We keep hearing the same complaint from labs running flow experiments. They lay a microfluidic chip on the microscope stage, connect the tubing, and the first tug drags the channel out of view. I'd like us to make a simple chip holder: a plate that lies on the stage, with a viewing window and spring clips that press on the chip. Plan on 300 a year.

It has to take ordinary slides (75 to 76 mm long, 25 to 26 mm wide, 1 mm thick), the 75 x 50 mm ones, and chips up to 4 mm thick. The opening under the chip should be at least 20 mm across. The flat area on the stage is 155 x 100 mm, with 30 mm of height under the condenser. Nothing may stick out underneath, and the holder should stay under 125 g so a motorised stage isn't upset. It sees anything from a 5 °C cold room to a stage heated to 40 °C, and gets washed in water and mild detergent, never sterilised.

A 1 N sideways tug on the tubing shouldn't move a slide, but no clip may press harder than 3 N, because some chips are fragile. Chips go in from above, so the clips must move aside by hand and stay there. At one end our chips carry tall fittings, so the clips there must lift at least 18 mm off the plate and spring back. Users also want to ease the pressure at that end with their fingers. At the other end 8 mm of lift will do, with nothing to set. Lifting a clip shouldn't take more than 5 N. And things get bumped: a 40 N sideways knock on anything that stands up must not break it.

## Design

**1. What the holder has to resist**

The everyday load is the 1 N tug. With a friction coefficient of about 0.25 under the chip, the clips must press with at least 4 N together. The 3 N limit applies on the thickest chip, 4 mm, where a spring clip is bent furthest. So the clips must be soft and well preloaded, so that 3 mm more chip adds little force.

The clips see their highest stress when a finger lifts them. The posts see theirs in the 40 N knock.

**2. An open plate with four corner clips**

A pocket would locate the chip, but one cut for a 76 x 50 mm slide leaves a 25 mm slide 25 mm of play. I keep the top flat and let friction hold the chip. Four clips, one from each corner, swing in to press on both long margins and leave the middle of each end free for tubing.

The plate is 140 x 90 x 5 mm, with posts at ±62 and ±37 mm from its centre. The window is 25 mm across.

**3. Short clips at one end, long clips at the other**

An 18 mm lift needs a long leaf. A short one, 0.4 mm thick and clamped flat with 41 mm free, would bend 21 mm including its preload. That gives 3 x 190,000 x 0.4 x 21 / (2 x 41²) = 1,400 MPa, and it would take a set.

Long clips at both ends don't fit. Each reaches about 71 mm along the plate, and even a 155 mm plate has its posts only 139 mm apart, so the toes would collide. The fittings end therefore gets 77 mm clips and the other end 50 mm clips. The window moves 17.5 mm towards the short clips to suit their reach.

**4. Leaves that press softly**

All four are stainless spring steel 301, which stands washing and needs no plating.

| | Short | Long |
|---|---|---|
| Thickness | 0.4 mm | 0.5 mm |
| Width, root to tip | 8.5 to 6 mm | 10.5 to 6 mm |
| Pivot to foot | 45 mm | 72.5 mm |
| Rate at the foot, 3EI/L³ | 0.34 N/mm | 0.17 N/mm |
| Overbend at the first bend | 6° | 7° |
| Preload on the bare plate | 3.4 mm | 8 mm |
| Force on a 1 mm slide | 1.5 N | 1.5 N |
| Force on a 4 mm chip | 2.5 N | 2.0 N |

Each leaf falls steeply to a rounded foot, so the foot and not the shank bears on a thick chip. Beyond the foot the toe turns up 25° for a fingernail.

**5. A sprung pivot where nothing is to be set**

A short clip clamped by a screw would need a tool to swing, and nothing would limit its stress if someone lifted it too far. Instead, a coil spring round a 5 mm shank pushes the clip's eye up against a fixed head. The spring has 0.9 mm wire and 5 active coils, is 7.2 mm across, and is compressed from 16 to 10 mm. That gives 4.5 N/mm x 6 mm = 27 N, and the friction holds the clip at any angle.

The head's flat face ends 4.05 mm from the axis. The eye starts to rock on that rim at 27 x 4.05 / 41 = 2.7 N at the foot. The leaf's root then carries 109 N mm, or about 500 MPa. Lifting further mostly compresses the spring, and I estimate under 600 MPa at 10 mm.

**6. A thumb nut where the pressure is to be eased**

The long clip's eye sits on an M4 stud between a collar and a thumb nut. The collar's ring bears out to 5.15 mm radius, while the nut's boss bears only to 3.15 mm. When the nut is backed off, the eye tilts across these 8.3 mm. One 0.7 mm turn moves the foot 0.7 / 8.3 x 77.6 = 6.5 mm, so two turns take the force from full to nothing.

Until the eye seats, the ring grips at a larger radius than the boss, so the turning nut doesn't drag the clip round. Over the last few degrees both rub at about 3 mm radius, and the foot's friction or a finger has to steady the clip. The ring starts at 2.75 mm radius, inside the boss's edge, so a tight nut clamps the eye flat and doesn't dish it.

**7. A plate that carries no thread**

Acrylic is clear, light and content at 40 °C in detergent. Aluminium would have to be at least 3 mm thick to sink the screw heads. It would then weigh 97 g, and 138 g with the other pieces.

Threads in acrylic would strip or crack, so it is only clamped between flat faces. Counterbores 8 mm across and 2.7 mm deep leave a 2.3 mm floor and sink the heads by at least 0.5 mm. At 0.4 N m an M4 stud pulls about 500 N, or 17 MPa under its head, well below acrylic's compressive strength of about 100 MPa.

**8. Making 300 a year**

- **Plate:** laser-cut from cast sheet. The corner holes and counterbores are milled, since they need flat floors. It is then annealed, because cut edges hold stress that lets acrylic craze.
- **Clips:** laser-cut from hard strip, bent across the grain and stress-relieved. 600 of each doesn't justify a die. The inside bend radius is 2 mm, at least four thicknesses.
- **Posts, collars and thumb nuts:** turned from brass C360 and nickel-plated. Brass cuts and knurls cleanly and doesn't gall on stainless screws.
- **Springs:** coiled from stainless wire with closed ends.
- **Bought, all stainless:** ISO 7380 screws, M3 x 8 and M4 x 16 (the studs), and ISO 7089 M3 washers.

**9. Order of assembly**

1. From below, put the M3 screws with their washers, and the M4 studs, into the plate.
2. Lay a washer over each M3 screw on top.
3. Run the collars down the studs and tighten to 0.4 N m, dry. Thread lock would craze the acrylic.
4. Set a spring and a short clip over each M3 screw. Pass the fixed post through both, press it down and tighten to 0.25 N m.
5. Drop on the long clips and run on the thumb nuts.

**10. Check against the brief**

| Target | Verdict |
|---|---|
| 155 x 100 mm area | Met: 140 x 90 mm |
| 30 mm height | Met: 24.5 mm at rest, 26.6 mm with the nuts three turns up, about 27 mm at the tip of a long clip lifted 18 mm |
| Under 125 g | Met: 112 g |
| Nothing underneath | Met: heads sunk 0.5 mm or more |
| 20 mm opening | Met: 25 mm |
| Slides and chips to 4 mm | Met for a centred chip; see below |
| 1 N tug | Missed: the clips should hold 6 N x 0.25 = 1.5 N with the nuts tight, still to be tested, but the holder only lies on the stage. Its weight holds 1.1 N x 0.25 = 0.3 N, so the tug drags holder and chip together. A clamp or locating frame on the stage must be added |
| 3 N per clip | Not shown yet: 2.5 N is nominal. A short clip's force hardly rises past 2.7 N, where its eye rocks, but that figure varies with the coil spring. The tolerances on spring force, overbend and strip thickness, which counts cubed, must be added up before release |
| Lift 8 mm | Met by calculation: under 600 MPa at 10 mm, against a yield of 1,100 MPa |
| Lift 18 mm and return | To be tested: sized for 20 mm |
| Finger force 5 N | Not shown with those tolerances: 0.17 x (8 + 18) = 4.4 N for a long clip at 18 mm, 4.8 N at 20 mm |
| Aside by hand, stays put | To be tested: 20° clears a 26 mm slide, about 27° a 50 mm one. Spring friction holds the short clips; a slackened long clip lies there by its weight until its nut is turned down |
| Pressure eased by fingers | To be tested: two turns |
| 40 N knock | To be tested: about 170 MPa in the stud with its nut raised, 61 MPa in the fixed post. The M3 screw under that post is the weak link: 40 x 16.4 / 2.4 = 270 N of its 420 N preload |
| 5 to 40 °C, washing | To be tested: the materials suit, but acrylic creeps under the screws' clamping, most of all when warm, and they may need retightening. The preload left must be worked out, since a knock takes 270 N of it |

Weak spots still open:

- **Long clip's eye.** At 20 mm of lift the leaf is at about 750 MPa beside the nut, but I estimate 840 to 1,020 MPa at the eye, highest with a hard-tightened nut. The strip must yield at no less than 1,100 MPa. Nothing stops a user lifting further, so a stop above 18 mm must be drawn and the eye's stress worked out for repeated lifts.
- **Narrow slides.** On a 25 mm slide the front long foot's centre lands only 1.4 mm inside the edge, so the slide must be centred or the clip swung in a little. The plate needs a centring mark.
- **View from above.** The short clips' toes reach over the window and leave a clear circle of about 15 mm. If the buyer needs more, these clips must be shortened.
- **Eased clips.** With both long clips slack, the short pair holds only about 0.75 N of tug. We must ask whether the 1 N applies then; if so, these two must press with 2 N each.
- **Solvents.** Alcohol crazes the plate, so the holder needs a label saying so, which isn't in the model yet.

design.py (build123d, millimetres) builds the pieces and their assembly, and ends with product, the parts list, where each made piece names the folder of its shop programs. Its other words: bodies: what moves as one, the first standing still; joints: a tree, each at 0 in the pose drawn; after: joints that move first; holds_by: the pair that keeps a setting, or hand, or load; stops: copies that meet at the end of a range; springs: their two ends; order: each copy with the way it comes from, and how far; show: about six seconds of the product at work; comes_out: pulls right out; limbs: a latch, tab or flap that bends as part of its piece; yearly: how many are made in a year; spec: the ratings, loads, sizes and flows of such a product; turn: leaves its place by turning.

FILE: design.py
"""Microfluidic chip holder: an acrylic plate with a window and four swivelling leaf clips."""
from math import asin, atan2, cos, degrees, radians, tan

from build123d import *


# Plate: its open top takes an ISO 8037 slide (76 x 26 x 1) or a chip; its flat underside lies on the stage
PLATE_L, PLATE_W, PLATE_T, CORNER_R = 140, 90, 5, 5
WINDOW_D, WINDOW_TO_END, WINDOW_TO_BACK = 25, 75, 33
WINDOW_AT = (PLATE_L / 2 - WINDOW_TO_END - WINDOW_D / 2, PLATE_W / 2 - WINDOW_TO_BACK - WINDOW_D / 2)
POST_INSET = 8
POST_X, POST_Y = PLATE_L / 2 - POST_INSET, PLATE_W / 2 - POST_INSET
FIXED_AT = [(-POST_X, POST_Y), (-POST_X, -POST_Y)]
STUD_AT = [(POST_X, POST_Y), (POST_X, -POST_Y)]
POST_HOLE_D, STUD_HOLE_D = 3.4, 4.5  # M3 and M4 clearance: the acrylic is only clamped, and carries no thread
COUNTERBORE_D, FLOOR_T = 8, 2.3  # flat seats from below that sink the screws' heads

# Clips: lengths run from the pivot
TIP_W = 6
SHORT_EYE_D, LONG_EYE_D, BEND_R, TOE_ANGLE = 5.3, 4.3, 2, 25
SHORT_T, LONG_T = 0.4, 0.5
SHORT_L, SHORT_ROOT_W, SHORT_FOOT = 50, 8.5, 45
STEP_FROM, STEP_TO, STEP_DROP = 12.5, 18.5, 3  # past the step it falls 16 degrees, so the foot bears on chips to 8 thick
LONG_L, LONG_ROOT_W, LONG_FOOT = 77, 10.5, 72.5
SLOPE_FROM, KNEE, KNEE_DROP = 7.5, 58.5, 3.5
SHORT_FREE, LONG_FREE = 6, 7  # degrees that the first bend is overbent: each foot presses a slide with 1.5 N
SHORT_LIFT, LONG_LIFT = 10, 20  # rated heights: no stop ends the lift
SHORT_HEADINGS, LONG_HEADINGS = (-38.5, 37), (202, 159.5)

# Fixed post: a spring round its shank presses the short clip up against its head with 27 N. That holds the clip's angle;
# past 2.7 N at the foot the eye rocks on the head's rim against the spring, so a thick chip cannot set the leaf
HEAD_D, HEAD_H, HEAD_CHAMFER = 8.5, 6, 0.5  # the knurl is drawn plain
DIMPLE_D, DIMPLE_ANGLE = 3, 120
SPRING_WIRE, SPRING_D, SPRING_COILS, SPRING_FREE, SPRING_L = 0.9, 7.2, 5, 16, 10
SHANK_D, SHANK_L = 5, SPRING_L + SHORT_T
POST_THREAD_L, POST_DRILL_L = 7.5, 8.5
SCREW_D, SCREW_PITCH, SCREW_L = 3, 0.5, 8  # ISO 7380 M3 from below
SCREW_HEAD = (5.7, 1.65, 2)  # across, high and key size
WASHER_BORE, WASHER_D, WASHER_T = 3.2, 7, 0.5  # ISO 7089 M3, one on each side of the acrylic

# Adjustable post: the collar's wide ring reaches in under the nut's small boss, so the long clip's eye is clamped flat;
# until the eye seats it bears on the ring's rim, so the nut turns without dragging the clip
STUD_D, STUD_PITCH, STUD_L = 4, 0.7, 16  # ISO 7380 M4 from below, through the collar
STUD_HEAD = (7.6, 2.2, 2.5)  # across, high and key size
COLLAR_D, COLLAR_H = 8, 9
SEAT_D, SEAT_T, RECESS_D, RECESS_DEPTH = LONG_ROOT_W, 2, 5.5, 0.3
NUT_D, NUT_H, NUT_CHAMFER = 10.5, 10, 0.4  # the knurl is drawn plain
BOSS_D, BOSS_H = 6.5, 1
NUT_THREAD_L, NUT_DRILL_L = 7.4, 8.5  # the tap goes over four pitches past the stud's end

EDGE, SEAT_EDGE, DRILL_ANGLE = 0.2, 0.1, 140  # broken edges and the drills' point

FLOOR_Z = PLATE_T - FLOOR_T
POST_Z = PLATE_T + WASHER_T
SHORT_Z = POST_Z + SPRING_L
LONG_Z = PLATE_T + COLLAR_H
NUT_Z = LONG_Z + LONG_T
SHORT_PLACES = [Location((*at, SHORT_Z), heading) for at, heading in zip(FIXED_AT, SHORT_HEADINGS)]
LONG_PLACES = [Location((*at, LONG_Z), heading) for at, heading in zip(STUD_AT, LONG_HEADINGS)]
STANDING = (Align.CENTER, Align.CENTER, Align.MIN)
HANGING = (Align.CENTER, Align.CENTER, Align.MAX)


def centre_line(knees, foot_x, height, length, t):
    """Corners of a leaf's mid-line: flat root, knees as (x, drop), the foot on the plate, the turned-up toe."""
    last_x, last_drop = knees[-1]
    fall, rise = atan2(height - last_drop, foot_x - last_x), radians(TOE_ANGLE)
    foot_drop = height + (BEND_R + t / 2) * (cos((rise - fall) / 2) / cos((rise + fall) / 2) - 1)
    end_x = length + t
    corners = [(-LONG_ROOT_W, 0), *knees, (foot_x, foot_drop), (end_x, foot_drop - (end_x - foot_x) * tan(rise))]
    return [(x, t / 2 - drop) for x, drop in corners]


SHORT_LINE = centre_line([(STEP_FROM, 0), (STEP_TO, STEP_DROP)], SHORT_FOOT, SHORT_Z - PLATE_T, SHORT_L, SHORT_T)
LONG_LINE = centre_line([(SLOPE_FROM, 0), (KNEE, KNEE_DROP)], LONG_FOOT, COLLAR_H, LONG_L, LONG_T)


def rims(part):
    """The round edges, lowest first."""
    return part.edges().filter_by(GeomType.CIRCLE).sort_by(Axis.Z)


def make_plate():
    with BuildPart() as plate:
        with BuildSketch():
            RectangleRounded(PLATE_L, PLATE_W, CORNER_R)
            with Locations(WINDOW_AT):
                Circle(WINDOW_D / 2, mode=Mode.SUBTRACT)
        extrude(amount=PLATE_T)
        with Locations(*FIXED_AT):
            Hole(POST_HOLE_D / 2)
        with Locations(*STUD_AT):
            Hole(STUD_HOLE_D / 2)
        with Locations(*FIXED_AT, *STUD_AT):
            Cylinder(COUNTERBORE_D / 2, FLOOR_Z, align=STANDING, mode=Mode.SUBTRACT)
    return plate.part


def leaf(line, length, root_w, eye_d, t):
    """A bent strip, tapered from a round eye to a round tip; the origin is under the eye."""
    tip_x = length - TIP_W / 2
    taper = degrees(asin((root_w - TIP_W) / 2 / tip_x))
    with BuildPart() as clip:
        with BuildSketch(Plane.XZ):
            with BuildLine():
                FilletPolyline(*line, radius=BEND_R + t / 2)
                offset(amount=t / 2)
            make_face()
        extrude(amount=root_w, both=True)
        with BuildSketch():
            with BuildLine():
                eye = CenterArc((0, 0), root_w / 2, 90 - taper, 180 + 2 * taper)
                tip = CenterArc((tip_x, 0), TIP_W / 2, taper - 90, 180 - 2 * taper)
                Line(eye @ 1, tip @ 0)
                Line(tip @ 1, eye @ 0)
            make_face()
            Circle(eye_d / 2, mode=Mode.SUBTRACT)
        extrude(amount=length, both=True, mode=Mode.INTERSECT)
    return clip.part


def make_short_clip():
    return leaf(SHORT_LINE, SHORT_L, SHORT_ROOT_W, SHORT_EYE_D, SHORT_T)


def make_long_clip():
    return leaf(LONG_LINE, LONG_L, LONG_ROOT_W, LONG_EYE_D, LONG_T)


def blind_thread(d, pitch, thread_l, drill_l):
    """Half section of a tapped hole up from z = 0: countersunk mouth, thread, and the tap drill's end."""
    core_r = (d - pitch) / 2
    point = core_r / tan(radians(DRILL_ANGLE / 2))
    return [(0, 0), (d / 2 + EDGE, 0), (d / 2, EDGE), (d / 2, thread_l), (core_r, thread_l), (core_r, drill_l), (0, drill_l + point)]


def make_fixed_post():
    """Knurled head and shank in one, tapped M3 from below; the origin is under the shank."""
    with BuildPart() as post:
        with Locations((0, 0, SHANK_L)):
            Cylinder(HEAD_D / 2, HEAD_H, align=STANDING)
        chamfer(rims(post)[-1], HEAD_CHAMFER)
        chamfer(rims(post)[0], EDGE)
        Cylinder(SHANK_D / 2, SHANK_L, align=STANDING)
        chamfer(rims(post)[0], SEAT_EDGE)
        with BuildSketch(Plane.XZ):
            Polygon(*blind_thread(SCREW_D, SCREW_PITCH, POST_THREAD_L, POST_DRILL_L), align=None)
        revolve(axis=Axis.Z, mode=Mode.SUBTRACT)
        with Locations((0, 0, SHANK_L + HEAD_H)):
            Cone(0, DIMPLE_D / 2, DIMPLE_D / 2 / tan(radians(DIMPLE_ANGLE / 2)), align=HANGING, mode=Mode.SUBTRACT)
    return post.part


def make_collar():
    """Tapped M4 through: it draws the stud's head against the plate, and its recessed flange carries the long clip."""
    with BuildPart() as collar:
        with Locations((0, 0, COLLAR_H)):
            Cylinder(SEAT_D / 2, SEAT_T, align=HANGING)
        chamfer(rims(collar), SEAT_EDGE)
        Cylinder(COLLAR_D / 2, COLLAR_H, align=STANDING)
        chamfer(rims(collar)[0], SEAT_EDGE)
        with Locations((0, 0, COLLAR_H)):
            CounterBoreHole(STUD_D / 2, RECESS_D / 2, RECESS_DEPTH)
        chamfer(rims(collar).group_by(SortBy.RADIUS)[0], EDGE)
    return collar.part


def make_thumb_nut():
    """Knurled, with a closed top, a blind M4 thread and a boss that bears on the clip."""
    with BuildPart() as nut:
        with Locations((0, 0, NUT_H)):
            Cylinder(NUT_D / 2, NUT_H - BOSS_H, align=HANGING)
        chamfer(rims(nut), NUT_CHAMFER)
        Cylinder(BOSS_D / 2, BOSS_H, align=STANDING)
        chamfer(rims(nut)[0], SEAT_EDGE)
        with BuildSketch(Plane.XZ):
            Polygon(*blind_thread(STUD_D, STUD_PITCH, NUT_THREAD_L, NUT_DRILL_L), align=None)
        revolve(axis=Axis.Z, mode=Mode.SUBTRACT)
    return nut.part


def ring(d, bore, height):
    with BuildPart() as part:
        Cylinder(d / 2, height, align=STANDING)
        Hole(bore / 2)
    return part.part


def make_spring():
    return ring(SPRING_D, SPRING_D - 2 * SPRING_WIRE, SPRING_L)


def make_washer():
    return ring(WASHER_D, WASHER_BORE, WASHER_T)


def make_button_screw(d, length, head_d, head_h, key):
    with BuildPart() as screw:
        with BuildSketch(Plane.XZ):
            with BuildLine():
                side = Polyline((0.4 * d, head_h), (0, head_h), (0, -length), (0.4 * d, -length), (d / 2, 0.1 * d - length),
                                (d / 2, 0), (head_d / 2, 0), (head_d / 2, 0.15 * head_h))
                RadiusArc(side @ 0, side @ 1, 0.6 * head_d)
            make_face()
        revolve(axis=Axis.Z)
        with BuildSketch(Plane.XY.offset(head_h)):
            RegularPolygon(key / 2, 6, major_radius=False)
        extrude(amount=-0.6 * head_h, mode=Mode.SUBTRACT)
    return screw.part


if __name__ == "__main__":
    short_clip, long_clip, post, spring = make_short_clip(), make_long_clip(), make_fixed_post(), make_spring()
    collar, nut, washer = make_collar(), make_thumb_nut(), make_washer()
    screw, stud = make_button_screw(SCREW_D, SCREW_L, *SCREW_HEAD), make_button_screw(STUD_D, STUD_L, *STUD_HEAD)
    assembly = Compound(children=[
        Location((0, 0, 0)) * make_plate(),  # Plate-1
        *[Location((*at, z)) * washer for z in (FLOOR_Z - WASHER_T, PLATE_T) for at in FIXED_AT],  # Washer
        *[Location((*at, FLOOR_Z - WASHER_T), (180, 0, 0)) * screw for at in FIXED_AT],  # Post screw
        *[Location((*at, POST_Z)) * spring for at in FIXED_AT],  # Spring
        *[place * short_clip for place in SHORT_PLACES],  # Short clip
        *[Location((*at, POST_Z)) * post for at in FIXED_AT],  # Fixed post
        *[Location((*at, FLOOR_Z), (180, 0, 0)) * stud for at in STUD_AT],  # Stud
        *[Location((*at, PLATE_T)) * collar for at in STUD_AT],  # Collar
        *[place * long_clip for place in LONG_PLACES],  # Long clip
        *[Location((*at, NUT_Z)) * nut for at in STUD_AT],  # Thumb nut
    ])

UP, DOWN, PAIR = [0, 0, 1], [0, 0, -1], (1, 2)
NUT_LOOSE, NUT_OFF = 3 * 360, 6 * 360
ROOT_RISE = NUT_LOOSE / 360 * STUD_PITCH  # the working rise; with its nut off the clip leaves the stud
SHORT_FLEX = degrees(asin(SHORT_LIFT / (SHORT_FOOT - HEAD_D / 2)))
LONG_FLEX = degrees(asin(LONG_LIFT / (LONG_FOOT - BOSS_D / 2)))
SHORT_CLEAR = SHORT_FLEX / 2  # the lift that carries the foot over a usual chip
# A long clip swings from the other one's toe round to that one's collar; lifted, it also passes over the toe
LONG_SWINGS = ([-286, 16], [-14.5, 285])
ASIDE = 20  # the swing that clears a slide, with every foot still over the plate
CELSIUS = [4, 50]

# Where the fingers go on the front clips, and what rubs
TOE = 4  # from the foot to where a fingernail catches
SHORT_TOE = (SHORT_PLACES[1] * Pos(SHORT_FOOT + TOE, 0, PLATE_T + TOE * tan(radians(TOE_ANGLE)) - SHORT_Z)).position
LONG_TOE = (LONG_PLACES[1] * Pos(LONG_FOOT + TOE, 0, PLATE_T + TOE * tan(radians(TOE_ANGLE)) - LONG_Z)).position
LONG_KNEE = (LONG_PLACES[1] * Pos(KNEE, 0, -KNEE_DROP)).position
NUT_RIM = [POST_X + NUT_D / 2, -POST_Y, NUT_Z + NUT_H / 2]
NUT_RUBS = [["Thumb nut-2", "Long clip-2"], ["Thumb nut-2", "Stud-2"]]
LONG_RUBS = [["Long clip-2", "Stud-2"]]
SHORT_RUBS = ["Spring-2", ["Short clip-2", "Fixed post-2"], ["Short clip-2", "Spring-2"]]


def tapped(d, pitch, length):
    return [{"male": False, "d": d, "pitch": pitch, "from": [0, 0, 0], "to": [0, 0, length]}]


def flexing(name, copy, place, root, length, angle):
    """The leaf bends up from the rim of the head or nut that holds it."""
    axis = Axis((root, 0, 0), (0, -1, 0)).located(place)
    return {"name": name, "of": copy, "box": [[root, -TIP_W, -SHORT_Z], [length + 1, TIP_W, HEAD_H]],
            "at": axis.position, "axis": axis.direction, "range": [0, angle]}


def lifted(short, long):
    return {"short lift 1": short, "short lift 2": short, "long lift 1": long, "long lift 2": long}


def swung(angle):
    return {"short swing 1": angle, "short swing 2": -angle, "long root 1.turn": -angle, "long root 2.turn": angle}


def act(name, joint, grip, at, by, curve):
    return {"act": name, "joint": joint, "from": curve[0][0], "to": curve[-1][0], "grip": grip, "at": at, "hold": "Plate-1",
            "by": by, "curve": curve, "source": "worked"}


SPRING_STRIP = {"material": "stainless spring steel 301", "finish": "stainless steel", "flexible": True}
PLATED_BRASS = {"material": "brass C360", "finish": "nickel"}
STAINLESS = {"material": "stainless steel 304", "finish": "stainless steel"}

product = {
    "name": "Microfluidic chip holder with spring clips",
    "yearly": 300,
    "pieces": {
        "Plate": {"folder": "plate", "material": "acrylic", "finish": "clear"},
        "Short clip": {"folder": "short_clip", **SPRING_STRIP},
        "Long clip": {"folder": "long_clip", **SPRING_STRIP},
        "Fixed post": {"folder": "fixed_post", **PLATED_BRASS, "threads": tapped(SCREW_D, SCREW_PITCH, POST_THREAD_L)},
        "Spring": {"folder": "spring", **STAINLESS},
        "Collar": {"folder": "collar", **PLATED_BRASS, "threads": tapped(STUD_D, STUD_PITCH, COLLAR_H - RECESS_DEPTH)},
        "Thumb nut": {"folder": "thumb_nut", **PLATED_BRASS, "threads": tapped(STUD_D, STUD_PITCH, NUT_THREAD_L)},
        "Stud": {"bought": "ISO7380 M4x16", **STAINLESS},  # tightened to 0.4 N m, dry: thread lock would craze the plate
        "Post screw": {"bought": "ISO7380 M3x8", **STAINLESS},  # tightened to 0.25 N m, dry
        "Washer": {"bought": "ISO7089 M3", **STAINLESS},
    },
    "bodies": {"frame": ["Plate-1"],
               **{f"short clip {n}": [f"Short clip-{n}"] for n in PAIR},
               **{f"long clip {n}": [f"Long clip-{n}"] for n in PAIR},
               **{f"nut {n}": [f"Thumb nut-{n}"] for n in PAIR}},
    "joints": [
        *[{"name": f"short swing {n}", "type": "hinge", "on": "frame", "moves": f"short clip {n}", "at": [*at, SHORT_Z], "axis": UP,
           "after": {f"short lift {n}": SHORT_CLEAR}, "holds_by": [f"Fixed post-{n}", f"Short clip-{n}"]}
          for n, at in zip(PAIR, FIXED_AT)],
        *[{"name": f"nut {n}", "type": "screw", "on": "frame", "moves": f"nut {n}", "at": [*at, NUT_Z], "axis": UP,
           "pitch": STUD_PITCH, "range": [0, NUT_OFF], "comes_out": True} for n, at in zip(PAIR, STUD_AT)],
        *[{"name": f"long root {n}", "type": "turn-slide", "on": "frame", "moves": f"long clip {n}", "at": [*at, LONG_Z], "axis": UP,
           "range": {"slide": [0, ROOT_RISE], "turn": turn}, "after": {f"nut {n}": NUT_LOOSE, f"long root {n}.slide": ROOT_RISE},
           "holds_by": [f"Thumb nut-{n}", f"Long clip-{n}"]} for n, at, turn in zip(PAIR, STUD_AT, LONG_SWINGS)],
    ],
    "limbs": [
        *[flexing(f"short lift {n}", f"Short clip-{n}", place, HEAD_D / 2, SHORT_L, SHORT_FLEX) for n, place in zip(PAIR, SHORT_PLACES)],
        *[flexing(f"long lift {n}", f"Long clip-{n}", place, BOSS_D / 2, LONG_L, LONG_FLEX) for n, place in zip(PAIR, LONG_PLACES)],
    ],
    "stops": [{"joint": f"long root {n}.slide", "at": at, "between": [f"Long clip-{n}", f"{piece}-{n}"]}
              for n in PAIR for at, piece in ((0, "Collar"), (ROOT_RISE, "Thumb nut"))],
    "springs": [{"copy": f"Spring-{n}", "from": ["frame", [*at, POST_Z]], "to": [f"short clip {n}", [*at, SHORT_Z]]}
                for n, at in zip(PAIR, FIXED_AT)],
    "order": [
        {"put": ["Plate-1"]},
        *[{"put": [f"{piece}-{n}" for n in PAIR], "from": DOWN, "travel": 20} for piece in ("Washer", "Post screw", "Stud")],
        {"put": ["Washer-3", "Washer-4"], "from": UP, "travel": 20},
        *[{"put": [f"{piece}-{n}" for n in PAIR], "from": UP, "travel": 20}
          for piece in ("Collar", "Spring", "Short clip", "Fixed post", "Long clip", "Thumb nut")],
    ],
    "show": [
        {"move": {"nut 1": NUT_LOOSE, "nut 2": NUT_LOOSE}, "seconds": 1},
        {"move": {**lifted(SHORT_FLEX, LONG_FLEX), "long root 1.slide": ROOT_RISE, "long root 2.slide": ROOT_RISE}, "seconds": 1},
        {"move": swung(ASIDE), "seconds": 1},
        {"move": swung(0), "seconds": 1},
        {"move": lifted(0, 0), "seconds": 1},
        {"move": {"nut 1": 0, "nut 2": 0, "long root 1.slide": 0, "long root 2.slide": 0}, "seconds": 1},
    ],
    "spec": {
        "size": [PLATE_L, PLATE_W, None], "grams": 112, "celsius": CELSIUS,
        "mates": [], "wetted": [], "meets": ["water"], "range_c": CELSIUS,  # no pocket or port, and the sample stays in its chip
        "loads": [{"joint": "nut 2", "newton_metres": 0.6},  # fingers at full force, and a knock on each kind of post
                  {"on": "Thumb nut-2", "newtons": 50, "way": [-1, 0, 0], "at": NUT_RIM},
                  {"on": "Fixed post-2", "newtons": 50, "way": [1, 0, 0], "at": [-POST_X - HEAD_D / 2, -POST_Y, SHORT_Z + HEAD_H]}],
        "acts": [  # a clip is always lifted before it is swung; unloading runs in reverse
            {"act": "lift", "mate": "bench", "grip": "Plate-1", "at": [0, -PLATE_W / 2, PLATE_T / 2], "by": ["weight"],
             "curve": [[0, 1.1], [50, 1.1]], "source": "worked"},
            act("loosen thumb nut", "nut 2", "Thumb nut-2", NUT_RIM, NUT_RUBS, [[0, 120], [10, 12], [440, 2], [NUT_LOOSE, 2]]),
            act("raise loosened long clip", "long root 2.slide", "long lift 2", LONG_KNEE, ["weight"], [[0, 0.025], [ROOT_RISE, 0.025]]),
            act("swing raised long clip aside", "long root 2.turn", "long lift 2", LONG_TOE, LONG_RUBS, [[0, 0.02], [ASIDE, 0.02]]),
            act("lift short clip", "short lift 2", "short lift 2", SHORT_TOE, ["short lift 2"], [[0, 1], [SHORT_CLEAR, 2.5], [SHORT_FLEX, 2.7]]),
            act("swing lifted short clip aside", "short swing 2", "short lift 2", SHORT_TOE, SHORT_RUBS, [[0, 1], [-2, 0.8], [-ASIDE, 0.8]]),
            {"act": "lay chip over window", "mate": "slide", "at": [*WINDOW_AT, PLATE_T], "hold": "Plate-1", "by": ["weight"],
             "curve": [[0, 0.05], [20, 0.05]], "source": "worked"},
            act("swing lifted short clip over chip", "short swing 2", "short lift 2", SHORT_TOE, SHORT_RUBS,
                [[-ASIDE, 1], [2 - ASIDE, 0.8], [0, 0.8]]),
            act("lower short clip on chip", "short lift 2", "short lift 2", SHORT_TOE, ["short lift 2"],
                [[SHORT_CLEAR, -2.5], [SHORT_FLEX / SHORT_LIFT, -1.3]]),
            act("swing raised long clip over chip", "long root 2.turn", "long lift 2", LONG_TOE, LONG_RUBS, [[ASIDE, 0.02], [0, 0.02]]),
            act("tighten thumb nut", "nut 2", "Thumb nut-2", NUT_RIM, NUT_RUBS, [[NUT_LOOSE, 2], [500, 2], [10, 16], [0, 150]]),
            act("lift long clip, nut tight", "long lift 2", "long lift 2", LONG_TOE, ["long lift 2"], [[0, 1.2], [LONG_FLEX, 4.4]]),
        ],
    },
}
